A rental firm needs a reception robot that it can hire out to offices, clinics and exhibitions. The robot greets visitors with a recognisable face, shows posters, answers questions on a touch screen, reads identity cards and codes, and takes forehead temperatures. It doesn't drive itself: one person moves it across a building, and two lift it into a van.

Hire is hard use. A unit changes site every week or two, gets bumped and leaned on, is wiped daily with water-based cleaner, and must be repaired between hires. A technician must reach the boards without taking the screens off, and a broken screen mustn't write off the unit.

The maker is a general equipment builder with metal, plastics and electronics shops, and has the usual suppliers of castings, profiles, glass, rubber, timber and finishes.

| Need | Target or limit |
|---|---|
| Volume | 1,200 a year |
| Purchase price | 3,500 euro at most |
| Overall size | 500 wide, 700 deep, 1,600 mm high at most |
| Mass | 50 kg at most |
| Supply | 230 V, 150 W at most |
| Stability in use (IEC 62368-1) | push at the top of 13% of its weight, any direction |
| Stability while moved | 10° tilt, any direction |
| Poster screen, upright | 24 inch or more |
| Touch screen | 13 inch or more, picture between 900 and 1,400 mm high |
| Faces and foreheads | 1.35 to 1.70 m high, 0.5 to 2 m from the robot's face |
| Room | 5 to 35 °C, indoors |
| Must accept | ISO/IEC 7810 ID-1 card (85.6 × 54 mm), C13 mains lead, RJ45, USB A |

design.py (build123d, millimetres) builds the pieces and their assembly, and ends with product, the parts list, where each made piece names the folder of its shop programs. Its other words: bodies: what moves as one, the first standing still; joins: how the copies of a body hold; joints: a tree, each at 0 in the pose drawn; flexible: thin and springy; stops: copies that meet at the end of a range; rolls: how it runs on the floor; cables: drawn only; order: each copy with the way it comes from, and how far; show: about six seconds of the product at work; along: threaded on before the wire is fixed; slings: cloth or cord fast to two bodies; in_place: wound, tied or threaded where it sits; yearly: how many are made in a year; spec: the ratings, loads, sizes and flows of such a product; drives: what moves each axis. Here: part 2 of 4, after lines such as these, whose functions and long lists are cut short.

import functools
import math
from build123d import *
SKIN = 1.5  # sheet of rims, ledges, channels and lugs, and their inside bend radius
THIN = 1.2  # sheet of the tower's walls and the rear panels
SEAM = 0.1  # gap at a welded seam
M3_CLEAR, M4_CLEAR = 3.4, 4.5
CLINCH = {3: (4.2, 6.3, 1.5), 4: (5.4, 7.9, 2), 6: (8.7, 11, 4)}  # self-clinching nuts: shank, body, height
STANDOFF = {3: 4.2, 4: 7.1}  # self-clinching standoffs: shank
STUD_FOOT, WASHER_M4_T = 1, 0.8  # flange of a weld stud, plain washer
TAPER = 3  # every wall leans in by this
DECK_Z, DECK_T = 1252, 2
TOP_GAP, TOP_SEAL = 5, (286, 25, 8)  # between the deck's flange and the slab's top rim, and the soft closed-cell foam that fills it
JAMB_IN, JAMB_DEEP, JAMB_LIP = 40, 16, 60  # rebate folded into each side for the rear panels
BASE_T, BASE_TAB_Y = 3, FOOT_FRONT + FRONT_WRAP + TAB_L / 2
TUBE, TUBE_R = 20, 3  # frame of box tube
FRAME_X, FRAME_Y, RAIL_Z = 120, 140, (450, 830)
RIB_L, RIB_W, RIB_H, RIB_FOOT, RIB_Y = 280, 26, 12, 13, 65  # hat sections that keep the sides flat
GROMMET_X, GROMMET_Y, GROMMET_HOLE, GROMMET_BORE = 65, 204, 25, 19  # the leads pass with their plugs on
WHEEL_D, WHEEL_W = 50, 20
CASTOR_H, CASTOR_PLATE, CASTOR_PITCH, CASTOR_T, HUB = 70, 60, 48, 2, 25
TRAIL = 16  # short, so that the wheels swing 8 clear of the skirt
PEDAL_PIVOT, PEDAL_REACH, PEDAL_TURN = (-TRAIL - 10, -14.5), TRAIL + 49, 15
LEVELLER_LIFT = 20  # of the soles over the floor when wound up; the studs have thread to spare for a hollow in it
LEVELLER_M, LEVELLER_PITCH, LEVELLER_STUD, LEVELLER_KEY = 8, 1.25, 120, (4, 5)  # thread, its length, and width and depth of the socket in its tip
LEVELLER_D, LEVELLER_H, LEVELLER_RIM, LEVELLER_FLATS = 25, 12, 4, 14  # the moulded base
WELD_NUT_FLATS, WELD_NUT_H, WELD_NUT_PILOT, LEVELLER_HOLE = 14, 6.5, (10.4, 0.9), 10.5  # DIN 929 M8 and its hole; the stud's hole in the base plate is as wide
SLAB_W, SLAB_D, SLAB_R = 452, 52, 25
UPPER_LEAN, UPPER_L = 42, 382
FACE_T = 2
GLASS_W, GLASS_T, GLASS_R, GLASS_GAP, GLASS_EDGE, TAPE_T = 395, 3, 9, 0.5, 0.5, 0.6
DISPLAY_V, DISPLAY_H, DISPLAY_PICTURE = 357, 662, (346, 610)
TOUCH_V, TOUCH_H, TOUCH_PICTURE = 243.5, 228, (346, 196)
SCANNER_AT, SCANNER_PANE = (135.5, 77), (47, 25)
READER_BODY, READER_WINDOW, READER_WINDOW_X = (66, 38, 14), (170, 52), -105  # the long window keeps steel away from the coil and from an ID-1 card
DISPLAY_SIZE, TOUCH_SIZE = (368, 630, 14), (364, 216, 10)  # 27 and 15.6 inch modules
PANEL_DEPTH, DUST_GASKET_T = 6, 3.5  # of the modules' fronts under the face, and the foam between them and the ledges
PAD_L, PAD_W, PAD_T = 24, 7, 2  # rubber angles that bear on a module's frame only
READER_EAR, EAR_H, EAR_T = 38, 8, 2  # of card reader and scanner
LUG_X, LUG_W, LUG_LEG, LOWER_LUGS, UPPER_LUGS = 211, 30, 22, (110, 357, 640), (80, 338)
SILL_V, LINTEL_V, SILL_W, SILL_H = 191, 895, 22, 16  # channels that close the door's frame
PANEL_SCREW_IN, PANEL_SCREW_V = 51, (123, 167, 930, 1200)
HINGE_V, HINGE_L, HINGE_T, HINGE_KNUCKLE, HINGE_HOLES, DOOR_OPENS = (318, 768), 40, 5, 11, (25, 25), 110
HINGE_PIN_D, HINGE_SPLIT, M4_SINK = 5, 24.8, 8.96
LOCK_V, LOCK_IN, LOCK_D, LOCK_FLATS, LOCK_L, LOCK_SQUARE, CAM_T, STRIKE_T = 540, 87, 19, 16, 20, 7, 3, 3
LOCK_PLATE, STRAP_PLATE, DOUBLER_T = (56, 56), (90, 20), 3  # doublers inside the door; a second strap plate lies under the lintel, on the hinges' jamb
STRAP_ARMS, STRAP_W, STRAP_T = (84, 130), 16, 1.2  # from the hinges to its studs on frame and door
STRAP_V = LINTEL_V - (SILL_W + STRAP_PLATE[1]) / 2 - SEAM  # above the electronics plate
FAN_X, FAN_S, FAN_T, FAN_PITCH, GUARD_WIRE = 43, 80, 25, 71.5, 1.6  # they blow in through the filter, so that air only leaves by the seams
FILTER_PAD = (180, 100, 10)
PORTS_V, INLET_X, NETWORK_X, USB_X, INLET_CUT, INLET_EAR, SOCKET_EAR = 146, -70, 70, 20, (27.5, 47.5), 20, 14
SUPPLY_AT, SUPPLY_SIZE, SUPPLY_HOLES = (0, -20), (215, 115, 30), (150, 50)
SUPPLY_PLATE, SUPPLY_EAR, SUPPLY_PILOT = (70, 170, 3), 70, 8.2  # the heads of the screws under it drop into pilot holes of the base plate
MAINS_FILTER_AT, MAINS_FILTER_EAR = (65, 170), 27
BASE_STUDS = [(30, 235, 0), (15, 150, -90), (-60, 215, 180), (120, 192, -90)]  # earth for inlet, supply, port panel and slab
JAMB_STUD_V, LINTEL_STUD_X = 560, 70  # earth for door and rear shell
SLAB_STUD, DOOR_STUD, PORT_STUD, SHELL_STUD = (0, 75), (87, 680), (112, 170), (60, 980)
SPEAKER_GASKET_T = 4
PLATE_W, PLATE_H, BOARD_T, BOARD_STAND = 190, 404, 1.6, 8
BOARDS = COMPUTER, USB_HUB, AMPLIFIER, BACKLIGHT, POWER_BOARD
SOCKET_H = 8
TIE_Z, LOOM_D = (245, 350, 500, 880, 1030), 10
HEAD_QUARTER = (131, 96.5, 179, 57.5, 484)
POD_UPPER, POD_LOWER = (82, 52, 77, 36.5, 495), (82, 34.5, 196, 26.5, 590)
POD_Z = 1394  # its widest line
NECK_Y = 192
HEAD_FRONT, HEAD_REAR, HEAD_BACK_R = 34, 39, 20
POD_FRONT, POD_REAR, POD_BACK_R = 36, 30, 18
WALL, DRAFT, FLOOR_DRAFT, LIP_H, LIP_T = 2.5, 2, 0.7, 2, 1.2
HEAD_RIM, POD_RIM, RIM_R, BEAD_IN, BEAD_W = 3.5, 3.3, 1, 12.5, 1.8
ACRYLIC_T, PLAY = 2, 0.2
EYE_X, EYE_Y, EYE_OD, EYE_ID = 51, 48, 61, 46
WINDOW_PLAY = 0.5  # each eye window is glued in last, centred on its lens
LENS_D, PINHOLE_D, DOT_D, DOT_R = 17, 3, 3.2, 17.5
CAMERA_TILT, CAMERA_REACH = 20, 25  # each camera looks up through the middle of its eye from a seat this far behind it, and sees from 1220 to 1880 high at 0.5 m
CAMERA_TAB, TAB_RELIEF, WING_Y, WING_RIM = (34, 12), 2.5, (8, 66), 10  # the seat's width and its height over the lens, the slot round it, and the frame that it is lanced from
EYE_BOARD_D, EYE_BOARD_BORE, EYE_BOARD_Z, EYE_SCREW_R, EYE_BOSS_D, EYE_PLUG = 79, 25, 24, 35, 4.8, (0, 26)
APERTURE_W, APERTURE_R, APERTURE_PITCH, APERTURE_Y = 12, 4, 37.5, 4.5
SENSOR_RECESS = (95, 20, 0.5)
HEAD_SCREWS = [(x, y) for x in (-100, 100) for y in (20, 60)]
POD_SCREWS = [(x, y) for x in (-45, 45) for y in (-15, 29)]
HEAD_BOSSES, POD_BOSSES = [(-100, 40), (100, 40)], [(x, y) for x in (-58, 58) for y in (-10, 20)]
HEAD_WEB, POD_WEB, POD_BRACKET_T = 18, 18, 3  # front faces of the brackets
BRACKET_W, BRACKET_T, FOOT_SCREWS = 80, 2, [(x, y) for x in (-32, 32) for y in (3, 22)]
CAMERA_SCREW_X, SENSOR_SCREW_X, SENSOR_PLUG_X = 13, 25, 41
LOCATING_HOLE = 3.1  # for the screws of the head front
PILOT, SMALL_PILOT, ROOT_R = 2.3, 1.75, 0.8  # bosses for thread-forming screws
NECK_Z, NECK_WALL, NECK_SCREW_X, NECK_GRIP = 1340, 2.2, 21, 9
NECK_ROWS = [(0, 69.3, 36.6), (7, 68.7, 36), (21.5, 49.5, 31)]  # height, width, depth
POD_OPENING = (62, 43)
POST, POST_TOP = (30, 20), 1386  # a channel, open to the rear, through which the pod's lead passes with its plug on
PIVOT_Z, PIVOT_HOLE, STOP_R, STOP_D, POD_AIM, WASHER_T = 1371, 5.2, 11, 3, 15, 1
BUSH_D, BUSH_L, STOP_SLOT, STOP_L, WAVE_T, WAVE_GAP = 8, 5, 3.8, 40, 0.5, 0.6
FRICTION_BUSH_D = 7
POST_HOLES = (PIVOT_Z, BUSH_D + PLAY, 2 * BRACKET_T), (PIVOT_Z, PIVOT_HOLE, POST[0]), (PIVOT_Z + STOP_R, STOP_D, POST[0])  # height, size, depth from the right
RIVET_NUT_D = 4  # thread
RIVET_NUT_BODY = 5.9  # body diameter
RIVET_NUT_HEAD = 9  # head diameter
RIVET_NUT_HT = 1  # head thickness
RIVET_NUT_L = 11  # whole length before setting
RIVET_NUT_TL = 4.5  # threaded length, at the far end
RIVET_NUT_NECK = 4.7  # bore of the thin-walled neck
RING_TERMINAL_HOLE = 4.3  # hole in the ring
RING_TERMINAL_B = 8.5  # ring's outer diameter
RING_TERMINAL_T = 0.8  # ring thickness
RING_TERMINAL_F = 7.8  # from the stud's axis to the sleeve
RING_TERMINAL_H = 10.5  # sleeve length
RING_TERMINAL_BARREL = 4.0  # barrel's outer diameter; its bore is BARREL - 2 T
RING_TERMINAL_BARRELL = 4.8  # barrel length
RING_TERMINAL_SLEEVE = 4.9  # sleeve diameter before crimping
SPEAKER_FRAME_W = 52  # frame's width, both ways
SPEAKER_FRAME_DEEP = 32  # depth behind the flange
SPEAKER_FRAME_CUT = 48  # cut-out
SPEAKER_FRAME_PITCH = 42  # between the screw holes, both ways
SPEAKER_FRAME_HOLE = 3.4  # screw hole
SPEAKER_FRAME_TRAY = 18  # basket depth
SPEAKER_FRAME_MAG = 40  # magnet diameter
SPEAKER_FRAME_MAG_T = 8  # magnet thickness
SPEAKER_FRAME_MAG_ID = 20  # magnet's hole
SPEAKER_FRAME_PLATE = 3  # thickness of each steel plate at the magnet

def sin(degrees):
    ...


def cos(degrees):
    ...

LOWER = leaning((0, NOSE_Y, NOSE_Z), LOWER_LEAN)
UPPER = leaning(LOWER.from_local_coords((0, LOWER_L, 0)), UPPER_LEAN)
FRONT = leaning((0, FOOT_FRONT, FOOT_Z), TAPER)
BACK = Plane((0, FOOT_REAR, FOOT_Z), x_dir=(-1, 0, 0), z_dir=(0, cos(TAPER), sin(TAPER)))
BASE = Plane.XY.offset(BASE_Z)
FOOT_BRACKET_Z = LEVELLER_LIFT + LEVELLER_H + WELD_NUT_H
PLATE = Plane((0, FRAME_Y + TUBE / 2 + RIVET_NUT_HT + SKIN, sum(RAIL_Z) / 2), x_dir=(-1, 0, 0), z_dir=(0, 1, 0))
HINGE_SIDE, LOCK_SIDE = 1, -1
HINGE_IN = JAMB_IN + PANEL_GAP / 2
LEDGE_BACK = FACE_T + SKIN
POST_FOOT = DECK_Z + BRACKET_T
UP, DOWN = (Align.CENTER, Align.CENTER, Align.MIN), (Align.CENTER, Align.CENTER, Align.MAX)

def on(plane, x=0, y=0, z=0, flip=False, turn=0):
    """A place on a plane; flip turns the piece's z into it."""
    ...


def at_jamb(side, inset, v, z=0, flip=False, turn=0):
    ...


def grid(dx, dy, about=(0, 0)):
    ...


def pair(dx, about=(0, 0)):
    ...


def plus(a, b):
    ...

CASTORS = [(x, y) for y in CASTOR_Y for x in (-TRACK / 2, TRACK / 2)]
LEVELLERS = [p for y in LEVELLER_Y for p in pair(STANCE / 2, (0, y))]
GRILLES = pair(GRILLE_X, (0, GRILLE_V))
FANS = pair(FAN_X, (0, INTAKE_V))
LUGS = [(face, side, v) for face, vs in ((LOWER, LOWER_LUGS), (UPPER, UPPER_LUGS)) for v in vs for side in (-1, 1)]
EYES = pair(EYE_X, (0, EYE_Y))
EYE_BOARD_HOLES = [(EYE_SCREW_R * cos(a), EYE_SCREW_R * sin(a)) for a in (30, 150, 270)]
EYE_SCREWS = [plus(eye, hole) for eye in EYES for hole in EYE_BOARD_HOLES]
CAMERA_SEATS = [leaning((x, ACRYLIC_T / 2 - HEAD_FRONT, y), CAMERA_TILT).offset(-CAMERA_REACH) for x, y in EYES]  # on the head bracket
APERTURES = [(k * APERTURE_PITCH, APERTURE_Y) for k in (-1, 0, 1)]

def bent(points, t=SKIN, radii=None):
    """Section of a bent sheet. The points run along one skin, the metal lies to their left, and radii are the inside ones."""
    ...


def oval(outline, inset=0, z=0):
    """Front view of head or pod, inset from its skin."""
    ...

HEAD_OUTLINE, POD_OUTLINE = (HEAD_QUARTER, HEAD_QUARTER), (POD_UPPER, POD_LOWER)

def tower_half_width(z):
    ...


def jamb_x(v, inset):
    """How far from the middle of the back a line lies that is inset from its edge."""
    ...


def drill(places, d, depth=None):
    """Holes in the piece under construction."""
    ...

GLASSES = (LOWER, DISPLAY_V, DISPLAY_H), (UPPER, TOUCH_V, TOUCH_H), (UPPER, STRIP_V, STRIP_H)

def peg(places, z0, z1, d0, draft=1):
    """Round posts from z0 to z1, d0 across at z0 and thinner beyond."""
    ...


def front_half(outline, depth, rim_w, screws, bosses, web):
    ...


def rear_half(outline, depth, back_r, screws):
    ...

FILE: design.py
def neck_notch(size, y):
    """The opening round the neck, half in each half, outward from height y."""
    with BuildPart() as notch:
        with BuildSketch(Plane((0, y, 0), x_dir=(1, 0, 0), z_dir=(0, 1, 0))):
            SlotOverall(*size)
        extrude(amount=math.copysign(40, y))
    return notch.part


def head_notch():
    return neck_notch(plus(NECK_ROWS[0][1:], (2 * PLAY, 2 * PLAY)), HEAD_QUARTER[1] - 3 * WALL)


def pod_notch():
    return neck_notch(POD_OPENING, 3 * WALL - POD_LOWER[1])


def head_floor(way):
    """The head's open underside, drafted away from the parting."""
    return Plane((0, PLAY, 0), z_dir=(0, cos(FLOOR_DRAFT), -way * sin(FLOOR_DRAFT)))


def make_head_front():
    inside = HEAD_FRONT - ACRYLIC_T - WALL
    with BuildPart() as half:
        add(front_half(HEAD_OUTLINE, HEAD_FRONT, HEAD_RIM, HEAD_SCREWS, HEAD_BOSSES, HEAD_WEB))
        split(bisect_by=head_floor(1))
        add(head_notch(), mode=Mode.SUBTRACT)
        drill([(*eye, inside + WALL) for eye in EYES], EYE_OD + 2 * PLAY, WALL)
        add(peg(EYE_SCREWS, inside + 1, EYE_BOARD_Z, EYE_BOSS_D))
        add(peg(EYE_SCREWS, EYE_BOARD_Z, inside + 0.5, SMALL_PILOT, 0.5), mode=Mode.SUBTRACT)
    return half.part


def make_head_rear():
    with BuildPart() as half:
        add(rear_half(HEAD_OUTLINE, HEAD_REAR, HEAD_BACK_R, HEAD_SCREWS))
        split(bisect_by=head_floor(-1))
        add(head_notch(), mode=Mode.SUBTRACT)
    return half.part


def make_head_face():
    with BuildPart() as face:
        extrude(oval(HEAD_OUTLINE, HEAD_RIM + PLAY), amount=ACRYLIC_T)
        split(bisect_by=Plane((0, 1, 0), z_dir=(0, 1, 0)))
        drill(EYES, EYE_OD + 2 * PLAY)
    return face.part


EYE_RING_H = HEAD_FRONT - EYE_BOARD_Z
EYE_FLANGE_Z, EYE_WALL, EYE_LEDGE_R = EYE_RING_H - ACRYLIC_T - WALL - 0.1, 1.6, 20


def make_eye_ring():
    outer, inner, top, ledge = EYE_OD / 2, EYE_ID / 2, EYE_RING_H, EYE_RING_H - ACRYLIC_T
    with BuildPart() as ring:
        with BuildSketch(Plane.XZ):
            Polygon((inner, top), (inner, ledge), (EYE_LEDGE_R, ledge), (EYE_LEDGE_R, ledge - EYE_WALL), (inner + EYE_WALL, ledge - EYE_WALL), (inner + EYE_WALL, ledge),
                    (outer - EYE_WALL - 0.2, ledge), (outer - EYE_WALL, 0), (outer - 0.1, 0), (outer, EYE_FLANGE_Z - EYE_WALL), (outer + EYE_WALL, EYE_FLANGE_Z - EYE_WALL),
                    (outer + EYE_WALL, EYE_FLANGE_Z), (outer, EYE_FLANGE_Z), (outer - 0.1, top), align=None)
        revolve(axis=Axis.Z)
        with BuildSketch(Plane.XY.offset(EYE_FLANGE_Z)):  # a fork on the lowest screw boss keeps the ring from turning
            with Locations((0, -outer)):
                Rectangle(9, EYE_SCREW_R - outer, align=(Align.CENTER, Align.MAX))
            with Locations(EYE_BOARD_HOLES[2]):
                Circle(EYE_BOSS_D / 2 + PLAY, mode=Mode.SUBTRACT)
        extrude(amount=-EYE_WALL)
    return ring.part


def eye_window(hole):
    with BuildPart() as window:
        Cylinder(EYE_ID / 2 - WINDOW_PLAY, ACRYLIC_T, align=UP)
        drill([(0, 0)], hole)
        drill([(0, DOT_R)], DOT_D)
    return window.part


def make_lens_window():
    return eye_window(LENS_D + 1)


def make_pinhole_window():
    return eye_window(PINHOLE_D)


def make_eye_board():
    with BuildPart() as board:
        Cylinder(EYE_BOARD_D / 2, BOARD_T, align=UP)
        drill([(0, 0)], EYE_BOARD_BORE)
        drill(EYE_BOARD_HOLES, 2.7)
    return board.part


def make_head_bracket():
    """Stands on the deck, with the neck's axis at the origin; two tabs lean back as seats for the cameras."""
    front, shelf, seat = -HEAD_WEB, NECK_Z - DECK_Z, CAMERA_SEATS[0]
    back, tip = front + BRACKET_T, seat.from_local_coords((0, CAMERA_TAB[1]))
    long = (tip.Y - back) / sin(CAMERA_TILT)
    fold = tip.Z - long * cos(CAMERA_TILT)
    window = plus((CAMERA_TAB[0], long), (2 * TAB_RELIEF, 2 * TAB_RELIEF))
    with BuildPart() as bracket:
        extrude(Plane.YZ * bent([(18, shelf), (front, shelf), (front, 0), (FOOT_SCREWS[1][1] + 7, 0)], BRACKET_T), amount=BRACKET_W / 2, both=True)
        with BuildSketch(Plane.XZ.offset(HEAD_WEB)):  # wings for the cameras, arms for the front half
            with Locations((0, sum(WING_Y) / 2)):
                RectangleRounded(2 * (EYE_X + WING_RIM) + window[0], WING_Y[1] - WING_Y[0], 3)
            with Locations((0, HEAD_BOSSES[1][1])):
                SlotOverall(2 * HEAD_BOSSES[1][0] + 16, 16)
        extrude(amount=-BRACKET_T)
        with BuildSketch(Plane.XZ.offset(HEAD_WEB)):
            with Locations(*pair(EYE_X, (0, fold + long / 2))):
                RectangleRounded(*window, 1)
            with Locations(HEAD_BOSSES[0]):  # a hole and a slot locate the front half
                Circle(LOCATING_HOLE / 2)
            with Locations(HEAD_BOSSES[1]):
                SlotOverall(LOCATING_HOLE + 1, LOCATING_HOLE)
        extrude(amount=-BRACKET_T, mode=Mode.SUBTRACT)
        for seat in CAMERA_SEATS:
            extrude(Plane.YZ.offset(seat.origin.X) * bent([(back, fold - TAB_RELIEF), (back, fold), (tip.Y, tip.Z)], BRACKET_T), amount=CAMERA_TAB[0] / 2, both=True)
            drill([on(seat, z=BRACKET_T)], LENS_D + PLAY, BRACKET_T)  # pilots a camera by its lens holder
            drill([on(seat, *p, BRACKET_T) for p in pair(CAMERA_SCREW_X)], M3_CLEAR, BRACKET_T)
        with BuildSketch(Plane.XY.offset(shelf)):
            RectangleRounded(POST[0] + 2 * PLAY, POST[1] + 2 * PLAY, 0.5)
        extrude(amount=-BRACKET_T, mode=Mode.SUBTRACT)
        drill([(*p, shelf) for p in pair(NECK_SCREW_X)], M3_CLEAR, BRACKET_T)
        drill([(*p, BRACKET_T) for p in pair(NECK_SCREW_X)], 8, BRACKET_T)  # the driver's way to the neck screws
        drill([(*p, BRACKET_T) for p in FOOT_SCREWS], CLINCH[4][0], BRACKET_T)
    return bracket.part


def neck_channel():
    x, y = POST[0] / 2, POST[1] / 2
    with BuildPart() as channel:
        extrude(bent([(-x, y), (-x, -y), (x, -y), (x, y)], BRACKET_T), amount=POST_TOP - POST_FOOT, dir=(0, 0, 1))
    return channel.part


def make_neck_post():
    """The pivot's bush passes the right wall and stops on the left one."""
    with BuildPart() as post:
        add(neck_channel())
        for z, d, deep in POST_HOLES:
            drill([Location((POST[0] / 2, 0, z - POST_FOOT), (0, 90, 0))], d, deep)
    return post.part


def neck_form(rows):
    with BuildPart() as form:
        for z, wide, deep in rows:
            with BuildSketch(Plane.XY.offset(z)):
                SlotOverall(wide, deep)
        loft(ruled=True)
    return form.part


def neck_room():
    return neck_form([(0, 64.9, 32.2), (6.4, 64.3, 31.6), (NECK_ROWS[2][0] - NECK_WALL, 47.2, 27.4)])


def neck_cores():
    """The screw bosses are hollow from the top, inside the pod."""
    return peg(pair(NECK_SCREW_X), NECK_ROWS[2][0] + 1, NECK_GRIP, 3.8)


def make_neck():
    roof = NECK_ROWS[2][0] - NECK_WALL
    with BuildPart() as neck:
        add(neck_form(NECK_ROWS))
        with BuildPart(mode=Mode.SUBTRACT):
            add(neck_room())
            add(peg(pair(NECK_SCREW_X), roof + 1, 0, 6.4), mode=Mode.SUBTRACT)
        add(peg(pair(NECK_SCREW_X), 0, NECK_GRIP, PILOT, 0.5), mode=Mode.SUBTRACT)
        add(neck_cores(), mode=Mode.SUBTRACT)
        with BuildSketch(Plane.XY.offset(roof)):
            RectangleRounded(POST[0] + 1, POST[1] + 1, 1)
        extrude(amount=NECK_WALL, mode=Mode.SUBTRACT)
    return neck.part


def make_pod_bracket():
    """A fork on the neck post: its left cheek is clamped between two nylon faces, its right one floats on the steel bush."""
    t, pivot, cheek = POD_BRACKET_T, PIVOT_Z - POD_Z, POST[0] / 2 + WASHER_T
    low, high = pivot - 4, pivot + STOP_R + 5
    (_, boss_low), (boss_x, boss_high) = POD_BOSSES[0], POD_BOSSES[-1]
    swing = POD_AIM - math.degrees((STOP_SLOT - STOP_D) / 2 / STOP_R)
    with BuildPart() as bracket:
        fork = [(cheek + t, -9), (cheek + t, POD_WEB), (-cheek - t, POD_WEB), (-cheek - t, -9)]
        extrude(Plane.XZ.offset(-low) * bent(fork, t), amount=high - low, dir=(0, 1, 0))
        with BuildSketch(Plane.XY.offset(POD_WEB)):
            with Locations((0, high)):
                Rectangle(2 * (cheek - t - 1), t, align=(Align.CENTER, Align.MIN))
            with Locations((0, high + t)):
                Rectangle(2 * boss_x, boss_high - high - t, align=(Align.CENTER, Align.MIN))
            with Locations(*pair(boss_x, (0, (boss_low + boss_high) / 2))):
                SlotCenterToCenter(boss_high - boss_low, 12, rotation=90)
            with Locations((SENSOR_PLUG_X, APERTURE_Y)):
                RectangleRounded(14, 10, 1, mode=Mode.SUBTRACT)
        extrude(amount=-t)
        for x, hole in ((cheek, BUSH_D + PLAY), (-cheek - t, FRICTION_BUSH_D)):
            eye = Plane((x, pivot, 0), x_dir=(0, 1, 0), z_dir=(1, 0, 0))
            with BuildSketch(eye):
                Circle(7.5)
            extrude(amount=t)
            with BuildSketch(eye):
                Circle(hole / 2)
                with BuildLine(mode=Mode.PRIVATE) as path:
                    CenterArc((0, 0), STOP_R, -swing, 2 * swing)
                SlotArc(path.wire(), STOP_SLOT)
            extrude(amount=t, mode=Mode.SUBTRACT)
        drill(POD_BOSSES + pair(SENSOR_SCREW_X, (0, APERTURE_Y)), M3_CLEAR)
    return bracket.part


def make_pod_front():
    floor = POD_FRONT - ACRYLIC_T
    with BuildPart() as half:
        add(front_half(POD_OUTLINE, POD_FRONT, POD_RIM, POD_SCREWS, POD_BOSSES, POD_WEB))
        extrude(oval(POD_OUTLINE, BEAD_IN - BEAD_W / 2, floor) - oval(POD_OUTLINE, BEAD_IN + BEAD_W / 2, floor), amount=ACRYLIC_T)
        with BuildSketch(Plane.XY.offset(floor)):
            with Locations((0, APERTURE_Y)):
                SlotOverall(2 * APERTURE_PITCH + 16, 16)
        extrude(amount=-WALL, mode=Mode.SUBTRACT)
        add(pod_notch(), mode=Mode.SUBTRACT)
    return half.part


def make_pod_rear():
    with BuildPart() as half:
        add(rear_half(POD_OUTLINE, POD_REAR, POD_BACK_R, POD_SCREWS))
        add(pod_notch(), mode=Mode.SUBTRACT)
    return half.part


def make_pod_bezel():
    with BuildPart() as bezel:
        extrude(oval(POD_OUTLINE, POD_RIM + PLAY), amount=ACRYLIC_T)
        extrude(oval(POD_OUTLINE, BEAD_IN - BEAD_W / 2 - PLAY), amount=ACRYLIC_T, mode=Mode.SUBTRACT)
    return bezel.part


def make_pod_window():
    with BuildPart() as window:
        extrude(oval(POD_OUTLINE, BEAD_IN + BEAD_W / 2 + PLAY), amount=ACRYLIC_T)
        with BuildSketch():  # open, since acrylic blocks heat radiation
            with Locations(*APERTURES):
                RectangleRounded(APERTURE_W + 1, APERTURE_W + 1, APERTURE_R + 0.5)
        extrude(amount=ACRYLIC_T, mode=Mode.SUBTRACT)
        with BuildSketch(Plane.XY.offset(ACRYLIC_T)):
            with Locations((0, APERTURE_Y)):
                SlotOverall(*SENSOR_RECESS[:2])
        extrude(amount=-SENSOR_RECESS[2], mode=Mode.SUBTRACT)
    return window.part

# Standard parts

def screw(d, length, head, high, recess, point=0.0):
    """A screw with a rounded head; recess is a hexagon's size across flats, or 0 for a cross."""
    tip = point or 0.12 * d
    with BuildPart() as part:
        with BuildSketch(Plane.XZ):
            with BuildLine():
                Polyline((0.3 * head, high), (0, high), (0, -length), (0.1 * d if point else d / 2 - tip, -length), (d / 2, tip - length), (d / 2, 0), (head / 2, 0), (head / 2, 0.25 * high))
                RadiusArc((head / 2, 0.25 * high), (0.3 * head, high), -0.4 * head)
            make_face()
        revolve(axis=Axis.Z)
        with BuildSketch(Plane.XY.offset(high)):
            if recess:
                RegularPolygon(recess / 2, 6, major_radius=False)
            else:
                Rectangle(0.5 * head, 0.12 * head)
                Rectangle(0.12 * head, 0.5 * head)
        extrude(amount=-0.6 * high, mode=Mode.SUBTRACT)
    return part.part


def make_button_screw(d, length):
    return screw(d, length, {4: 7.6, 5: 9.5, 6: 10.5}[d], 0.55 * d, {4: 2.5, 5: 3, 6: 4}[d])


def make_pan_screw(length):
    return screw(3, length, 5.6, 2.4, 0)


def make_tapping_screw(d, length):
    return screw(d, length, 1.9 * d, 0.83 * d, 0, 0.8 * d)


def make_countersunk_screw(d, length):
    with BuildPart() as part:
        Cone(d / 2, 1.12 * d, 0.62 * d, align=DOWN)
        Cylinder(d / 2, length, align=DOWN)
        with BuildSketch():
            RegularPolygon({3: 2, 4: 2.5}[d] / 2, 6, major_radius=False)
        extrude(amount=-0.4 * d, mode=Mode.SUBTRACT)
    return part.part


def make_lock_nut(d):
    flats, high, collar = {3: (5.5, 2.4, 4), 4: (7, 3.2, 5), 5: (8, 4.7, 6.2)}[d]
    with BuildPart() as nut:
        with BuildSketch():
            RegularPolygon(flats / 2, 6, major_radius=False)
        extrude(amount=high)
        Cylinder(0.46 * flats, collar, align=UP)
        Hole(d / 2)
    return nut.part


def make_sleeve(bore, outside, high):
    """A washer, a standoff or a spring pin."""
    with BuildPart() as sleeve:
        Cylinder(outside / 2, high, align=UP)
        Hole(bore / 2)
    return sleeve.part


def make_clinch_nut(d):
    shank, body, high = CLINCH[d]
    with BuildPart() as nut:
        Cylinder(body / 2, high, align=UP)
        Cylinder(shank / 2, 0.9, align=DOWN)
        Hole(d / 2)
    return nut.part


def make_standoff(d, length):
    return make_sleeve(d, STANDOFF[d], length)


def make_clinch_stud(d, length):
    with BuildPart() as stud:
        Cylinder(d / 2, length, align=UP)
        chamfer(stud.edges().group_by(Axis.Z)[-1], 0.12 * d)
    return stud.part


def make_friction_bush():
    """A nylon shoulder washer; its flange stands on z = 0."""
    with BuildPart() as bush:
        Cylinder(5, WASHER_T, align=UP)
        Cylinder(FRICTION_BUSH_D / 2 + 0.04, 2, align=DOWN)
        chamfer(bush.edges().group_by(Axis.Z)[0], 0.3)
        Hole(2.65)
    return bush.part


def make_weld_stud(d, length):
    with BuildPart() as stud:
        Cylinder(d / 2 + 0.75, STUD_FOOT, align=UP)
        Cylinder(d / 2, length, align=UP)
    return stud.part


def make_rivet_nut():
    with BuildPart() as nut:
        Cylinder(RIVET_NUT_HEAD / 2, RIVET_NUT_HT, align=(Align.CENTER, Align.CENTER, Align.MIN))
        Cylinder(RIVET_NUT_BODY / 2, RIVET_NUT_L - RIVET_NUT_HT, align=(Align.CENTER, Align.CENTER, Align.MAX))
        chamfer(nut.faces().sort_by(Axis.Z)[0].edges(), 0.4)
        with Locations((0, 0, (RIVET_NUT_HT - RIVET_NUT_L) / 2 - 0.3)):
            with PolarLocations(RIVET_NUT_BODY / 2, 24):  # straight knurl
                Box(0.3, 0.06 * RIVET_NUT_BODY, RIVET_NUT_L - RIVET_NUT_HT - 0.6, mode=Mode.SUBTRACT)
        Cylinder(RIVET_NUT_D / 2, 3 * RIVET_NUT_L, mode=Mode.SUBTRACT)
        with Locations((0, 0, RIVET_NUT_HT - RIVET_NUT_L + RIVET_NUT_TL)):  # the neck that folds
            Cylinder(RIVET_NUT_NECK / 2, RIVET_NUT_L, align=(Align.CENTER, Align.CENTER, Align.MIN), mode=Mode.SUBTRACT)
    return nut.part


def make_ring_terminal():
    with BuildPart() as terminal:
        with BuildSketch():
            Circle(RING_TERMINAL_B / 2)
            with Locations((RING_TERMINAL_F / 2 - 0.1, 0)):
                Rectangle(RING_TERMINAL_F - 0.2, 0.85 * RING_TERMINAL_BARREL)  # the neck, which runs into the barrel
            Circle(RING_TERMINAL_HOLE / 2, mode=Mode.SUBTRACT)
        extrude(amount=RING_TERMINAL_T)
        with BuildSketch(Plane.YZ.offset(RING_TERMINAL_F - 0.8)):
            with Locations((0, RING_TERMINAL_BARREL / 2)):
                Circle(RING_TERMINAL_BARREL / 2)
                Circle(RING_TERMINAL_BARREL / 2 - RING_TERMINAL_T, mode=Mode.SUBTRACT)
        extrude(amount=RING_TERMINAL_BARRELL)
    return terminal.part


def make_ring_terminal_sleeve():
    with BuildPart() as sleeve:
        with BuildSketch(Plane.YZ.offset(RING_TERMINAL_F)):
            with Locations((0, RING_TERMINAL_BARREL / 2)):
                Circle(RING_TERMINAL_SLEEVE / 2)
                Circle(RING_TERMINAL_BARREL / 2 + 0.03, mode=Mode.SUBTRACT)
        extrude(amount=RING_TERMINAL_H)
        fillet(sleeve.edges().filter_by(GeomType.CIRCLE).group_by(Axis.X)[-1].sort_by(SortBy.RADIUS)[-1], 0.2)
    return sleeve.part


def make_grommet():
    flange = 2
    with BuildPart() as grommet:
        with Locations((0, 0, 0), (0, 0, -DECK_T - flange)):
            Cylinder(GROMMET_HOLE / 2 + 3, flange, align=UP)
        fillet(grommet.edges().filter_by(GeomType.CIRCLE), 0.6)
        Cylinder(GROMMET_HOLE / 2, DECK_T, align=DOWN)
        Hole(GROMMET_BORE / 2)
    return grommet.part


def make_cable_tie():
    with BuildPart() as tie:
        with BuildSketch():
            with Locations((0, LOOM_D / 2)):
                RectangleRounded(TUBE + 2, TUBE + LOOM_D + 2, TUBE_R + 1)
                RectangleRounded(TUBE, TUBE + LOOM_D, TUBE_R, mode=Mode.SUBTRACT)
            with Locations((0, -TUBE / 2 - 3)):
                Rectangle(6, 4.5)
        extrude(amount=1.8, both=True)
    return tie.part


def make_cable_clip():
    with BuildPart() as clip:
        Box(20, 20, 1.2, align=UP)
        Box(13, 6, 7.4, align=UP)
        with Locations((0, 0, 1.2)):
            Box(10.6, 6, 5, align=UP, mode=Mode.SUBTRACT)
    return clip.part


# Castor 50 x 20: the plate's top at z = 0, the wheel trailing at -x

AXLE = Location((-TRAIL, 0, WHEEL_D / 2 - CASTOR_H), (90, 0, 0))
PEDAL_RIVET = Location((PEDAL_PIVOT[0], 0, PEDAL_PIVOT[1]), (90, 0, 0))
CROWN_Z = -10


def make_castor_plate():
    with BuildPart() as plate:
        with BuildSketch():
            RectangleRounded(CASTOR_PLATE, CASTOR_PLATE, 5)
        extrude(amount=-CASTOR_T)
        drill(grid(CASTOR_PITCH, CASTOR_PITCH), 6.2)
        with Locations((0, 0, -CASTOR_T)):  # upper ball race
            Cone(18.4, 14.4, 3.8, align=DOWN)
        Cylinder(4, CASTOR_T + 0.2 - CROWN_Z, align=DOWN)  # king pin, riveted under the fork
        with Locations((0, 0, CROWN_Z - CASTOR_T - 0.2)):
            Cone(3.6, 5.8, 1.8, align=DOWN)
    return plate.part


def make_castor_fork(braked):
    half, axle = HUB / 2 + CASTOR_T, AXLE.position.Z
    with BuildPart() as fork:
        extrude(Plane.YZ * bent([(half, -CASTOR_H), (half, CROWN_Z), (-half, CROWN_Z), (-half, -CASTOR_H)], CASTOR_T), amount=WHEEL_D, both=True)
        with BuildSketch(Plane.XZ):
            Polygon((20, CROWN_Z), (-20, CROWN_Z), (-TRAIL - 6.5, axle), (-TRAIL + 5, axle - 4), (20, CROWN_Z - 8), align=None)
            with Locations((-TRAIL, axle)):
                Circle(6.8)
            if braked:  # ears for the pedal
                with Locations(PEDAL_PIVOT):
                    Circle(4.4)
                make_hull()
        extrude(amount=HUB, both=True, mode=Mode.INTERSECT)
        if braked:
            with Locations((-20, 0, CROWN_Z)):  # the crown is open above the pedal
                Box(WHEEL_D, HUB, 6 * CASTOR_T, align=(Align.MAX, Align.CENTER, Align.CENTER), mode=Mode.SUBTRACT)
            with Locations(PEDAL_RIVET):
                Cylinder(2.5, 2 * half + 2)
        with Locations((0, 0, CROWN_Z)):  # lower ball race
            Cone(20, 18.4, 4, align=UP)
        drill([(0, 0)], 8.2)
        with Locations(AXLE):
            Cylinder(3, HUB + 10)
    return fork.part


def make_castor_wheel():
    with BuildPart() as wheel:
        with Locations(AXLE):
            Cylinder(WHEEL_D / 2, WHEEL_W)
        fillet(wheel.edges().filter_by(GeomType.CIRCLE), 2)
        with Locations(AXLE * Pos(0, 0, WHEEL_W / 2), AXLE * Pos(0, 0, -WHEEL_W / 2)):
            Cylinder(17, 12, mode=Mode.SUBTRACT)
        with Locations(AXLE):
            Cylinder(7.4, HUB - 0.4)
            Hole(3.1)
    return wheel.part


def make_castor_pedal():
    """Trails behind the wheel; trodden down, it locks wheel and swivel."""
    x, z = PEDAL_PIVOT
    heel, tip = (x - 9, z - 2), (1.3 - PEDAL_REACH, z - 5)
    with BuildPart() as pedal:
        for ends in (((PEDAL_PIVOT, 4), (heel, 1.3)), ((heel, 1.3), (tip, 1.3))):  # hub, tread
            with BuildSketch(Plane.XZ):
                for middle, radius in ends:
                    with Locations(middle):
                        Circle(radius)
                make_hull()
            extrude(amount=HUB / 2 - 0.4, both=True)
        with Locations(PEDAL_RIVET):
            Hole(2.6)
    return pedal.part


# Levelling foot: the top of its base at z = 0

def make_levelling_foot():
    """Turned by the socket in its tip, from inside the tower, with a ball-end driver."""
    with BuildPart() as foot:  # the steel stud and the PA6 base that is moulded onto it, as one
        with Locations((0, 0, -LEVELLER_H)):
            Cylinder(LEVELLER_D / 2, LEVELLER_RIM, align=UP)
        fillet(foot.edges().sort_by(Axis.Z)[-1], 0.4 * LEVELLER_RIM)
        chamfer(foot.edges().sort_by(Axis.Z)[0], 0.6)
        with BuildSketch():
            RegularPolygon(LEVELLER_FLATS / 2, 6, major_radius=False)
        extrude(amount=LEVELLER_RIM - LEVELLER_H)
        Cylinder(LEVELLER_M / 2, LEVELLER_STUD, align=UP)
        chamfer(foot.edges().sort_by(Axis.Z)[-1], 0.6 * LEVELLER_PITCH)
        with BuildSketch(Plane.XY.offset(LEVELLER_STUD)):
            RegularPolygon(LEVELLER_KEY[0] / 2, 6, major_radius=False)
        extrude(amount=-LEVELLER_KEY[1], mode=Mode.SUBTRACT)
    return foot.part


def make_weld_nut():
    """Its body stands on z = 0, with its pilot down in the sheet's hole."""
    with BuildPart() as nut:
        with BuildSketch():
            RegularPolygon(WELD_NUT_FLATS / 2, 6, major_radius=False, rotation=30)
        extrude(amount=WELD_NUT_H)
        Cylinder(WELD_NUT_PILOT[0] / 2, WELD_NUT_PILOT[1], align=DOWN)
        Hole(LEVELLER_M / 2)
    return nut.part


# Door hardware

def hinge_leaf(hand):
    """One leaf of a torque hinge whose pin runs along y; the friction cartridge lies in its barrel."""
    split_y, inner = HINGE_SPLIT - HINGE_L / 2, HINGE_KNUCKLE / 2 + 0.3
    low, high = (-HINGE_L / 2, split_y) if hand > 0 else (split_y + 0.2, HINGE_L / 2)
    with BuildPart() as leaf:
        with BuildSketch() as outline:
            with Locations((hand * (HINGE_L / 2 + inner) / 2, 0)):
                Rectangle(HINGE_L / 2 - inner, HINGE_L)
            fillet(outline.vertices().sort_by(lambda p: hand * p.X)[-2:], 3)
            with Locations((hand * inner / 2, (low + high) / 2)):
                Rectangle(inner, high - low)
        extrude(amount=HINGE_T)
        with Locations(Location((0, (low + high) / 2, HINGE_KNUCKLE / 2), (90, 0, 0))):
            Cylinder(HINGE_KNUCKLE / 2, high - low)
        with Locations(Location((0, 0, HINGE_KNUCKLE / 2), (90, 0, 0))):
            Cylinder(HINGE_PIN_D / 2 + 0.02 * (hand < 0), HINGE_L, mode=Mode.ADD if hand > 0 else Mode.SUBTRACT)
        with Locations(*[(hand * HINGE_HOLES[0] / 2, k * HINGE_HOLES[1] / 2, HINGE_T) for k in (-1, 1)]):
            CounterSinkHole(2.15, M4_SINK / 2, counter_sink_angle=90)
    return leaf.part


def make_frame_leaf():
    return hinge_leaf(1)


def make_door_leaf():
    return hinge_leaf(-1)


def make_lock_barrel():
    with BuildPart() as barrel:
        Cylinder(LOCK_D / 2, LOCK_L, align=DOWN)
        Box(LOCK_D, LOCK_FLATS, 2 * LOCK_L, mode=Mode.INTERSECT)
        Cylinder(11.5, 2.5, align=UP)
        chamfer(barrel.edges().group_by(Axis.Z)[-1], 1)
        Hole(6.55)
    return barrel.part


CAM_Z = -JAMB_DEEP - THIN - STRIKE_T - 0.05


def make_lock_plug():
    with BuildPart() as plug:
        with Locations((0, 0, 2.5)):
            Cylinder(6.5, 2.5 - CAM_Z, align=DOWN)
            Box(2.3, 7.8, 31, mode=Mode.SUBTRACT)  # keyway
        with Locations((0, 0, CAM_Z)):
            Box(LOCK_SQUARE, LOCK_SQUARE, CAM_T - 0.1, align=DOWN)
            Hole(2, 6.5)
    return plug.part


def make_lock_cam():
    with BuildPart() as cam:
        with BuildSketch():
            with Locations((-8, 0)):
                RectangleRounded(43, 16, 4, align=(Align.MIN, Align.CENTER))
            Rectangle(LOCK_SQUARE + 0.1, LOCK_SQUARE + 0.1, mode=Mode.SUBTRACT)
        extrude(amount=-CAM_T)
        with BuildSketch(Plane.YZ.offset(14)):  # ramps that draw the door onto its seal
            for side in (-1, 1):
                Polygon((side * 2.5, 0), (side * 8, 0), (side * 8, -2.2), align=None)
        extrude(amount=21, mode=Mode.SUBTRACT)
    return cam.part


def make_lock_nut_ring():
    with BuildPart() as nut:
        with BuildSketch(Plane.XY.offset(-THIN)):
            RegularPolygon(11, 6, major_radius=False)
            Circle(LOCK_D / 2 + 0.05, mode=Mode.SUBTRACT)
        extrude(amount=-3)
    return nut.part


# The strap, seen along the hinges: its seats on frame and door, and its length when the open door draws it straight
HINGE_PIN = Vector(jamb_x(STRAP_V, HINGE_IN), HINGE_KNUCKLE / 2)
STRAP_SEATS = Vector(HINGE_PIN.X - STRAP_ARMS[0], STUD_FOOT + STRAP_T - JAMB_DEEP - THIN), Vector(HINGE_PIN.X - STRAP_ARMS[1], -THIN - DOUBLER_T - STUD_FOOT)
STRAP_L = (HINGE_PIN + (STRAP_SEATS[1] - HINGE_PIN).rotate(Axis.Z, -DOOR_OPENS) - STRAP_SEATS[0]).length


def make_door_strap():
    """As it hangs behind the shut door: two legs and a fold. The webbing turns on its eyelets as the door opens."""
    (x0, z0, _), (x1, z1, _) = STRAP_SEATS
    middle, radius = (x0 + x1) / 2, (z1 - z0) / 2
    leg = (STRAP_L - math.pi * radius) / 2
    drop = math.sqrt(leg**2 - (x1 - middle) ** 2)
    wide = STRAP_W * leg / drop
    with BuildPart() as strap:
        for x, z, _ in STRAP_SEATS:
            with BuildSketch(Plane.XY.offset(z)):
                Polygon((middle - wide / 2, -drop), (middle + wide / 2, -drop), (x + wide / 2, 0), (x - wide / 2, 0), align=None)
                with Locations((x, 0)):
                    Circle(wide / 2)
                    Circle(2.15, mode=Mode.SUBTRACT)
            extrude(amount=-STRAP_T)
        with BuildSketch(Plane.YZ.offset(middle)):
            with Locations((-drop, (z0 + z1 - STRAP_T) / 2)):
                Circle(radius + STRAP_T / 2)
                Circle(radius - STRAP_T / 2, mode=Mode.SUBTRACT)
                Rectangle(4 * radius, 4 * radius, align=(Align.MIN, Align.CENTER), mode=Mode.SUBTRACT)
        extrude(amount=wide / 2, both=True)
    return strap.part


def make_fan_frame():
    with BuildPart() as frame:
        with BuildSketch(Plane.XY, Plane.XY.offset(FAN_T - 4)):
            RectangleRounded(FAN_S, FAN_S, 3.6)
        extrude(amount=4)
        Cylinder(FAN_S / 2 - 0.2, FAN_T, align=UP)
        with Locations(*grid(FAN_PITCH, FAN_PITCH)):  # closed corners bear the screws
            Cylinder(4, FAN_T, align=UP)
        Hole(38.2)
        Cylinder(17.5, 3, align=UP)  # the motor's base and its struts
        with PolarLocations(0, 2, angular_range=180):
            Box(FAN_S - 2, 4.2, 3, align=UP)
        drill(grid(FAN_PITCH, FAN_PITCH), 4.3)
    return frame.part


def make_fan_rotor():
    with BuildPart() as rotor:
        with Locations((0, 0, 13.2)):
            Cylinder(17.5, 20)
            with PolarLocations(26, 7):
                Box(20, 21, 1.2, rotation=(45, 0, 0))
    return rotor.part


def make_fan_guard():
    with BuildPart() as guard:
        with BuildSketch():
            for r in (37, 30, 23, 16, 9):
                Circle(r)
                Circle(r - GUARD_WIRE, mode=Mode.SUBTRACT)
            for angle in (45, -45):
                Rectangle(FAN_PITCH * math.sqrt(2), GUARD_WIRE, rotation=angle)
            with Locations(*grid(FAN_PITCH, FAN_PITCH)):
                Circle(4)
                Circle(2.2, mode=Mode.SUBTRACT)
        extrude(amount=GUARD_WIRE)
    return guard.part


# Mains and supply

INLET_TABS = {"live": (-7, -15.5), "neutral": (7, -15.5), "earth": (0, -11.5), "live in": (-4, 10.5), "neutral in": (4, 10.5), "live out": (-4, 17.5), "neutral out": (4, 17.5)}
INLET_DEEP, ROCKER_AT = 32, (0, 14, 2)


def make_inlet():
    with BuildPart() as inlet:
        with BuildSketch():
            RectangleRounded(31, 51.5, 2)
            Polygon((-22, -4.5), (-15, -24), (15, -24), (22, -4.5), (22, 4.5), (15, 24), (-15, 24), (-22, 4.5), align=None)
            with Locations(*pair(INLET_EAR)):
                Circle(5)
        extrude(amount=3)
        with BuildSketch():
            RectangleRounded(*plus(INLET_CUT, (-0.4, -0.4)), 2.3)
        extrude(amount=-24)
        with BuildSketch(Plane.XY.offset(3)):  # IEC 60320 C14
            with Locations((0, -13.5)):
                Polygon((-12.3, -8.3), (12.3, -8.3), (12.3, 3.3), (7.3, 8.3), (-7.3, 8.3), (-12.3, 3.3), align=None)
        extrude(amount=-16.5, mode=Mode.SUBTRACT)
        with Locations(*[(*INLET_TABS[pin], -14) for pin in ("live", "neutral", "earth")]):
            Box(2, 4, 15.5, align=UP)
        with Locations(*[(*tab, -INLET_DEEP) for tab in INLET_TABS.values()]):
            Box(0.8, 4.8, 9, align=UP)
        with Locations((0, ROCKER_AT[1], 3)):
            Box(19.2, 13, 18, mode=Mode.SUBTRACT)
        with BuildSketch(Plane.XY.offset(3)):  # fuse drawer
            Rectangle(24, 8)
            Rectangle(23, 7, mode=Mode.SUBTRACT)
        extrude(amount=-1.5, mode=Mode.SUBTRACT)
        with Locations(*[(*p, 3) for p in pair(INLET_EAR)]):
            CounterSinkHole(M3_CLEAR / 2, 3.36, counter_sink_angle=90)
    return inlet.part


def make_receptacle():
    """Covers a blade down to its root; the blade's tip lies at z = 0."""
    with BuildPart() as sleeve:
        with Locations((0, 0, -1)):
            Box(4, 6.6, 18)
        Box(0.8, 4.8, 8, align=UP, mode=Mode.SUBTRACT)
        Cylinder(1.5, 10, align=DOWN, mode=Mode.SUBTRACT)
    return sleeve.part


def make_rocker():
    with BuildPart() as rocker:
        with BuildSketch(Plane(Location(ROCKER_AT, (0, -9, 0)) * Plane.XZ.location)):
            Polygon((-8.8, 3.2), (0, 1.8), (8.8, 3.2), (8.2, -3), (-8.2, -3), align=None)
        extrude(amount=6.3, both=True)
    return rocker.part


MAINS_FILTER_TABS = {"live in": (10, 30), "neutral in": (-10, 30), "live": (10, -30), "neutral": (-10, -30)}
MAINS_FILTER_TAB_Z = 18


def make_mains_filter():
    with BuildPart() as can:
        with BuildSketch():
            SlotCenterToCenter(2 * MAINS_FILTER_EAR, 14)
        extrude(amount=1)
        with BuildSketch():
            RectangleRounded(40, 44, 3)
        extrude(amount=28)
        drill(pair(MAINS_FILTER_EAR), M4_CLEAR + 0.3)
    return can.part


def make_filter_terminals():
    """The shrouded blades at one end of the can."""
    with BuildPart() as shroud:
        with Locations((0, 26, MAINS_FILTER_TAB_Z)):
            Box(33, 8, 8)
    return shroud.part


TERMINAL_X, TERMINAL_Z = 99, 17
TERMINALS = [-49.75 + 9.5 * k for k in range(9)]  # L, N, earth, three minus, three plus


def make_supply():
    long, wide, high = SUPPLY_SIZE
    with BuildPart() as supply:
        with Locations((-8.5, 0, 0)):
            Box(long - 17, wide, high, align=UP)
            with Locations((0, 0, high)):
                with GridLocations(15, 50, 12, 2):
                    Box(5, 42, 2, mode=Mode.SUBTRACT)  # vents
        Box(long, wide, 1.5, align=UP)
        drill(grid(*SUPPLY_HOLES), 4, 4)
    return supply.part


def make_supply_terminals():
    with BuildPart() as block:
        with Locations((TERMINAL_X - 1, TERMINALS[4], 1.5)):
            Box(15, 87, TERMINAL_Z - 1.5, align=UP)
            with GridLocations(0, 9.5, 1, 10):
                Box(15, 1.5, SUPPLY_SIZE[2] - 6.5, align=UP)
        with Locations(*[(TERMINAL_X, y, TERMINAL_Z) for y in TERMINALS]):
            Cylinder(3.3, 2.5, align=UP)
    return block.part


def make_terminal_cover():
    with BuildPart() as cover:
        with Locations((SUPPLY_SIZE[0] / 2, TERMINALS[4], SUPPLY_SIZE[2] - 0.5)):
            Box(17, 87, 1.2, align=(Align.MAX, Align.CENTER, Align.MAX))
            Box(1.2, 87, 7, align=(Align.MAX, Align.CENTER, Align.MAX))
    return cover.part


SOCKET_DEEP = 30


def make_panel_socket(cut):
    """A panel coupler that is screwed behind its cut-out."""
    with BuildPart() as socket:
        with BuildSketch():
            SlotCenterToCenter(2 * SOCKET_EAR, 9)
        extrude(amount=-7)
        Box(*plus(cut, (4, 4)), SOCKET_DEEP, align=DOWN)
        Box(*plus(cut, (-2.5, -2.5)), 14, align=DOWN, mode=Mode.SUBTRACT)
        drill(pair(SOCKET_EAR), 3)
    return socket.part


# Speaker 52: the flange's back at z = 0, the sound toward +z

SPEAKER_FRONT, SPEAKER_TAG = 2, (0, -23, -19.2)


def make_speaker_frame():
    a, b = SPEAKER_FRAME_CUT / 2 - 1.5, min(SPEAKER_FRAME_MAG / 2 + 3, SPEAKER_FRAME_CUT / 2 - 2)
    with BuildPart() as frame:
        with BuildSketch(Plane.XZ):  # 0.8 mm sheet, pressed to a bowl
            with BuildLine():
                Polyline((0, -SPEAKER_FRAME_TRAY), (b, -SPEAKER_FRAME_TRAY), (a + 0.9, 0), (a + 0.9, 0.8), (a, 0.8), (b - 0.9, -SPEAKER_FRAME_TRAY + 0.8), (0, -SPEAKER_FRAME_TRAY + 0.8), close=True)
            make_face()
        revolve(axis=Axis.Z)
        with PolarLocations((a + b) / 2, 4):
            with Locations((0, 0, -SPEAKER_FRAME_TRAY * 0.48)):
                Box(12, SPEAKER_FRAME_CUT * 0.42, SPEAKER_FRAME_TRAY * 0.5, mode=Mode.SUBTRACT)  # windows behind the cone
        with BuildSketch():
            with BuildSketch(mode=Mode.PRIVATE) as rounds:
                Circle(SPEAKER_FRAME_W / 2)
                with GridLocations(SPEAKER_FRAME_PITCH, SPEAKER_FRAME_PITCH, 2, 2):
                    Circle(SPEAKER_FRAME_HOLE)
            make_hull(rounds.sketch.edges())
            Circle(a, mode=Mode.SUBTRACT)
            with GridLocations(SPEAKER_FRAME_PITCH, SPEAKER_FRAME_PITCH, 2, 2):
                Circle(SPEAKER_FRAME_HOLE / 2, mode=Mode.SUBTRACT)
        extrude(amount=0.8)
        with Locations((0, 0, -SPEAKER_FRAME_TRAY), (0, 0, -SPEAKER_FRAME_TRAY - SPEAKER_FRAME_PLATE - SPEAKER_FRAME_MAG_T)):
            Cylinder(SPEAKER_FRAME_MAG / 2 - 1, SPEAKER_FRAME_PLATE, align=(Align.CENTER, Align.CENTER, Align.MAX))
        with Locations((0, 0, -SPEAKER_FRAME_TRAY)):
            Cylinder(SPEAKER_FRAME_MAG_ID / 2 - 2, SPEAKER_FRAME_DEEP - SPEAKER_FRAME_TRAY, align=(Align.CENTER, Align.CENTER, Align.MAX))  # the pole
    return frame.part


def make_speaker_magnet():
    with BuildPart() as magnet:
        with Locations((0, 0, -SPEAKER_FRAME_TRAY - SPEAKER_FRAME_PLATE)):
            Cylinder(SPEAKER_FRAME_MAG / 2, SPEAKER_FRAME_MAG_T, align=(Align.CENTER, Align.CENTER, Align.MAX))
            Cylinder(SPEAKER_FRAME_MAG_ID / 2, SPEAKER_FRAME_MAG_T, align=(Align.CENTER, Align.CENTER, Align.MAX), mode=Mode.SUBTRACT)
        chamfer(magnet.edges().filter_by(GeomType.CIRCLE), 0.5)
    return magnet.part


def make_speaker_cone():
    a, c, low, roll = SPEAKER_FRAME_CUT / 2 - 1.5, SPEAKER_FRAME_MAG_ID / 2 - 1.4, -SPEAKER_FRAME_TRAY + 2.5, 0.08 * SPEAKER_FRAME_W
    with BuildPart() as cone:
        with BuildSketch(Plane.XZ):  # edge, half-round roll, cone and dust cap: one curve drawn twice, 0.4 mm apart
            with BuildLine():
                for z in (0.8, 1.2):
                    Line((a + 1.5, z), (a - 0.5, z))
                    ThreePointArc((a - 0.5, z), (a - 0.5 - roll / 2, z + 0.35 * roll), (a - 0.5 - roll, z))
                    Line((a - 0.5 - roll, z), (c, low + z))
                    ThreePointArc((c, low + z), (c / 2, low + z + 0.26 * c), (0, low + z + 0.35 * c))
                Line((a + 1.5, 0.8), (a + 1.5, 1.2))
                Line((0, low + 0.35 * c + 0.8), (0, low + 0.35 * c + 1.2))
            make_face()
        revolve(axis=Axis.Z)
        with BuildSketch(Plane.XY.offset(0.8)):  # the card ring that holds the edge down
            Circle(SPEAKER_FRAME_W / 2 - 0.5)
            Circle(a + 0.5, mode=Mode.SUBTRACT)
            with GridLocations(SPEAKER_FRAME_PITCH, SPEAKER_FRAME_PITCH, 2, 2):
                Circle(SPEAKER_FRAME_HOLE, mode=Mode.SUBTRACT)
        extrude(amount=1.2)
    return cone.part


def make_speaker_terminals():
    inner = SPEAKER_FRAME_MAG / 2 - 0.9
    long = min(SPEAKER_FRAME_CUT / 2 - 0.8, SPEAKER_FRAME_MAG / 2 + 8) - inner  # so that the tags pass the cut-out
    with BuildPart() as terminals:
        with Locations((0, -inner, -SPEAKER_FRAME_TRAY)):
            Box(10, 2.8, 1, align=(Align.CENTER, Align.MAX, Align.MAX))  # fibre board under the bowl's floor
        with Locations((-3, -inner, -SPEAKER_FRAME_TRAY - 1), (3, -inner, -SPEAKER_FRAME_TRAY - 1)):
            Box(2.4, long, 0.5, align=(Align.CENTER, Align.MAX, Align.MAX))
    return terminals.part


# Screens and readers: the fronts at z = 0, but for the glasses, whose backs lie there

MODULE_SOCKET_H, CELL_T = 6, 1.5
DISPLAY_PLUGS, TOUCH_PLUGS = {"video": (38, 243), "lamps": (105, 243)}, {"video": (10, 0), "usb": (-50, 0), "tail": (-140, 0)}


def make_glass(high):
    with BuildPart() as glass:
        with BuildSketch():
            RectangleRounded(GLASS_W, high, GLASS_R)
        extrude(amount=GLASS_T)
        chamfer(glass.edges().group_by(Axis.Z)[-1], GLASS_EDGE)
    return glass.part


def make_panel_chassis(size, picture, plugs):
    """A bare module, which is held by its edge frame."""
    with BuildPart() as chassis:
        Box(*size, align=DOWN)
        Box(*plus(picture, (3, 3)), CELL_T, align=DOWN, mode=Mode.SUBTRACT)
        with Locations(*[(*p, -size[2]) for p in plugs.values()]):
            Box(26, 8, MODULE_SOCKET_H, align=DOWN)
    return chassis.part


def make_panel_cell(picture):
    with BuildPart() as cell:
        Box(*picture, CELL_T, align=DOWN)
    return cell.part


SCANNER_BODY = 60, 44, 34


def reader_ears():
    with BuildPart() as bar:
        with BuildSketch(Plane.XY.offset(-EAR_H)):
            SlotCenterToCenter(2 * READER_EAR, 12, rotation=90)
        extrude(amount=-EAR_T)
        drill([(0, -READER_EAR), (0, READER_EAR)], M3_CLEAR)
    return bar.part


def make_card_reader():
    with BuildPart() as reader:
        with BuildSketch():
            RectangleRounded(*READER_BODY[:2], 3)
        extrude(amount=-READER_BODY[2])
        add(reader_ears())
    return reader.part


def make_code_scanner():
    with BuildPart() as scanner:
        Box(*SCANNER_PANE, 3, align=DOWN)
        with Locations((0, 0, -2)):
            Box(*SCANNER_BODY, align=DOWN)
        add(reader_ears())
        with BuildSketch():  # white light chamber in front of the imager
            Rectangle(*plus(SCANNER_PANE, (-2, -2)))
        extrude(amount=-14, taper=25, mode=Mode.SUBTRACT)
    return scanner.part


# Bought boards: the underside at z = 0

def make_module(board, plugs, chip=None):
    _, size, holes = board
    with BuildPart() as module:
        with BuildSketch():
            RectangleRounded(*size, 3)
        extrude(amount=BOARD_T)
        drill(holes, 3.2)
        with Locations(*[(*p, BOARD_T) for p in plugs.values()]):  # keyed sockets
            Box(12, 6, SOCKET_H, align=UP)
        with Locations(*[(x, y + 3, BOARD_T + SOCKET_H) for x, y in plugs.values()]):
            Box(3, 2, 8, mode=Mode.SUBTRACT)
        if chip:
            with Locations((*chip[:2], BOARD_T)):
                Box(*chip[2:], align=UP)
    return module.part


SOC = (-10, 0, 24, 24, 2)


def make_heat_sink():
    with BuildPart() as sink:
        with Locations((*SOC[:2], BOARD_T + SOC[4])):
            Box(58, 50, 2.5, align=UP)
            with GridLocations(5.1, 0, 12, 1):
                Box(1.4, 50, 14, align=UP)
    return sink.part


PROBE, PROBE_AT = (3, 14, 3), (SOC[0], -18, BOARD_T + SOC[4] + 2.5)


def make_thermistor():
    """Bonded between two fins of the computer's heat sink."""
    with BuildPart() as probe:
        Box(*PROBE, align=UP)
    return probe.part


def make_modem():
    with BuildPart() as modem:
        with Locations((48, 0, BOARD_T)):  # Mini PCIe card in its socket
            Box(30, 51, 4, align=UP)
            Box(27, 32, 6.5, align=UP)
    return modem.part


# Cameras and antennas

CAMERA_BODY = 32, 32, 14
BARREL_D, HOOD_D, PINHOLE_TIP = 14, 15, 1.6


def make_camera(pinhole):
    """The seat against the bracket lies at z = 0."""
    long = CAMERA_REACH + (0.5 if pinhole else -1)
    with BuildPart() as camera:
        Box(*CAMERA_BODY, align=DOWN)
        Cylinder(LENS_D / 2, 4, align=UP)  # the lens holder is its pilot
        chamfer(camera.edges().group_by(Axis.Z)[-1], 0.5)
        if pinhole:
            Cylinder(BARREL_D / 2, long - 9, align=UP)
            with Locations((0, 0, long - 9)):
                Cone(BARREL_D / 2, PINHOLE_TIP / 2, 6.5, align=UP)
            Cylinder(PINHOLE_TIP / 2, long, align=UP)
        else:
            Cylinder(BARREL_D / 2, long, align=UP)
            with Locations((0, 0, long)):
                Cylinder(HOOD_D / 2, 6, align=DOWN)
                Cone(3, HOOD_D / 2 - 1, 1, align=DOWN, mode=Mode.SUBTRACT)
        drill(pair(CAMERA_SCREW_X), 3, 6)
    return camera.part


def make_sensor():
    """Thermal, colour and infrared cameras in a row; the seat against the bracket lies at z = 0."""
    with BuildPart() as sensor:
        with BuildSketch():
            RectangleRounded(2 * APERTURE_PITCH + 25, 22, 3)
        extrude(amount=13)
        with BuildSketch():
            with Locations(*[(x, 0) for x, _ in APERTURES]):
                RectangleRounded(APERTURE_W, APERTURE_W, APERTURE_R)
        extrude(amount=POD_FRONT - POD_WEB - 0.3)
        drill([(x, 0, POD_FRONT - POD_WEB) for x, _ in APERTURES], APERTURE_W - 3, 1)
        drill(pair(SENSOR_SCREW_X), 3, 6)
    return sensor.part


def make_light_pipe():
    with BuildPart() as pipe:
        Cylinder((DOT_D - PLAY) / 2, EYE_RING_H - 2, align=DOWN)
        Cone(DOT_D / 2 + 0.3, DOT_D / 2 - 0.5, 0.6, align=UP)
    return pipe.part


ANTENNAS, ANTENNA_T = pair(50, (0, 45)), 0.6


def make_antenna():
    with BuildPart() as antenna:
        Box(60, 14, ANTENNA_T, align=UP)
    return antenna.part


# Places

CASTOR_AT = [Location((*p, CASTOR_H), (0, 0, -90)) for p in CASTORS]
FOOT_BRACKET_AT = [on(Plane.XY, x, y, FOOT_BRACKET_Z, turn=180 * (x < 0)) for x, y in LEVELLERS]
LEVELLER_AT = [on(Plane.XY, *p, LEVELLER_LIFT + LEVELLER_H) for p in LEVELLERS]
RIB_AT = [Plane((side * (tower_half_width(z) - THIN / cos(TAPER)), RIB_Y, z), x_dir=(0, 1, 0), z_dir=(-side * cos(TAPER), 0, -sin(TAPER))) for side in (-1, 1) for z in RAIL_Z]

FRAME_TIE_AT = [Plane((side * (tower_half_width(z) - (THIN + RIB_H) / cos(TAPER) - SEAM), FRAME_Y - TUBE / 2 - BASE_T * (side < 0), z), x_dir=(side, 0, 0), z_dir=(0, -side, 0)) for side in (-1, 1) for z in RAIL_Z]
SUPPLY_PLACE, MAINS_FILTER_PLACE = on(BASE, *SUPPLY_AT, SUPPLY_PLATE[2], turn=90), on(BASE, *MAINS_FILTER_AT)
INLET_PLACE, LOCK_PLACE = on(BACK, INLET_X, PORTS_V), at_jamb(LOCK_SIDE, LOCK_IN, LOCK_V, turn=180)
SOCKET_AT = [on(BACK, x, PORTS_V, -THIN) for x in (NETWORK_X, USB_X)]
HINGE_AT = [at_jamb(HINGE_SIDE, HINGE_IN, v) for v in HINGE_V]
FAN_BACK = -2 * THIN - FILTER_PAD[2] - FAN_T
FAN_AT = [on(BACK, *p, FAN_BACK) for p in FANS]
SPEAKER_BACK = -THIN - 0.7 * SPEAKER_GASKET_T - SPEAKER_FRONT
SPEAKER_AT = [on(FRONT, *p, SPEAKER_BACK) for p in GRILLES]
EARTH_AT = [*[on(BASE, x, y, turn=turn) for x, y, turn in BASE_STUDS], at_jamb(HINGE_SIDE, PANEL_SCREW_IN, JAMB_STUD_V, -JAMB_DEEP - THIN, True, 90), on(UPPER, *SLAB_STUD, -LEDGE_BACK, True, 180),
            *[on(BACK, *p, -THIN, True, -90) for p in (DOOR_STUD, PORT_STUD, SHELL_STUD)], on(BACK, LINTEL_STUD_X, LINTEL_V, -JAMB_DEEP - SKIN, True)]
STRAP_AT = on(BACK, STRAP_SEATS[0].X, STRAP_V, STRAP_SEATS[0].Y - STRAP_T), on(BACK, STRAP_SEATS[1].X, STRAP_V, STRAP_SEATS[1].Y, True)
STRAP_PLATE_AT = on(BACK, STRAP_SEATS[0].X + (STRAP_PLATE[0] - STRAP_PLATE[1]) / 2, STRAP_V, -JAMB_DEEP - THIN), on(BACK, STRAP_SEATS[1].X, STRAP_V, -THIN)
LUG_AT = [on(face, side * LUG_X, v, THIN - SLAB_D, turn=90 - 90 * side) for face, side, v in LUGS]
DISPLAY_PLACE, TOUCH_PLACE = on(LOWER, 0, DISPLAY_V, -PANEL_DEPTH), on(UPPER, 0, TOUCH_V, -PANEL_DEPTH)
CLAMP_AT = [place * Location((*corner, -size[2] - PAD_T), (0, 0, turn))
            for place, size in ((DISPLAY_PLACE, DISPLAY_SIZE), (TOUCH_PLACE, TOUCH_SIZE)) for corner, turn in zip(grid(*size[:2]), (180, 90, 270, 0))]
GLASS_AT = [on(face, 0, v, TAPE_T - FACE_T) for face, v, _ in GLASSES]
TOP_SEAL_PLACE = on(UPPER, 0, UPPER_L, TOP_SEAL[1] / 2 + 1 - SLAB_D) * Rot(-90, 0, 0)
BOARD_Z = BOARD_STAND - SKIN
BOARD_AT = [on(PLATE, *board[0], BOARD_Z) for board in BOARDS]
BRACKET_PLACE = Location((0, NECK_Y, DECK_Z))
CAMERA_AT = [BRACKET_PLACE * on(seat) for seat in CAMERA_SEATS]
BOLT_SEAT, BUSH_END = -POST[0] / 2 - POD_BRACKET_T - 3 * WASHER_T, POST[0] / 2 + BUSH_L

if __name__ == "__main__":
    m4x6, m4x8, m4x12, m6x10 = (make_button_screw(*size) for size in ((4, 6), (4, 8), (4, 12), (6, 10)))
    m3x5, m3x6, m3x8 = (make_pan_screw(length) for length in (5, 6, 8))
    tapping, small_tapping, sunk_m3, sunk_m4 = make_tapping_screw(2.9, 9.5), make_tapping_screw(2.2, 6.5), make_countersunk_screw(3, 8), make_countersunk_screw(4, 10)
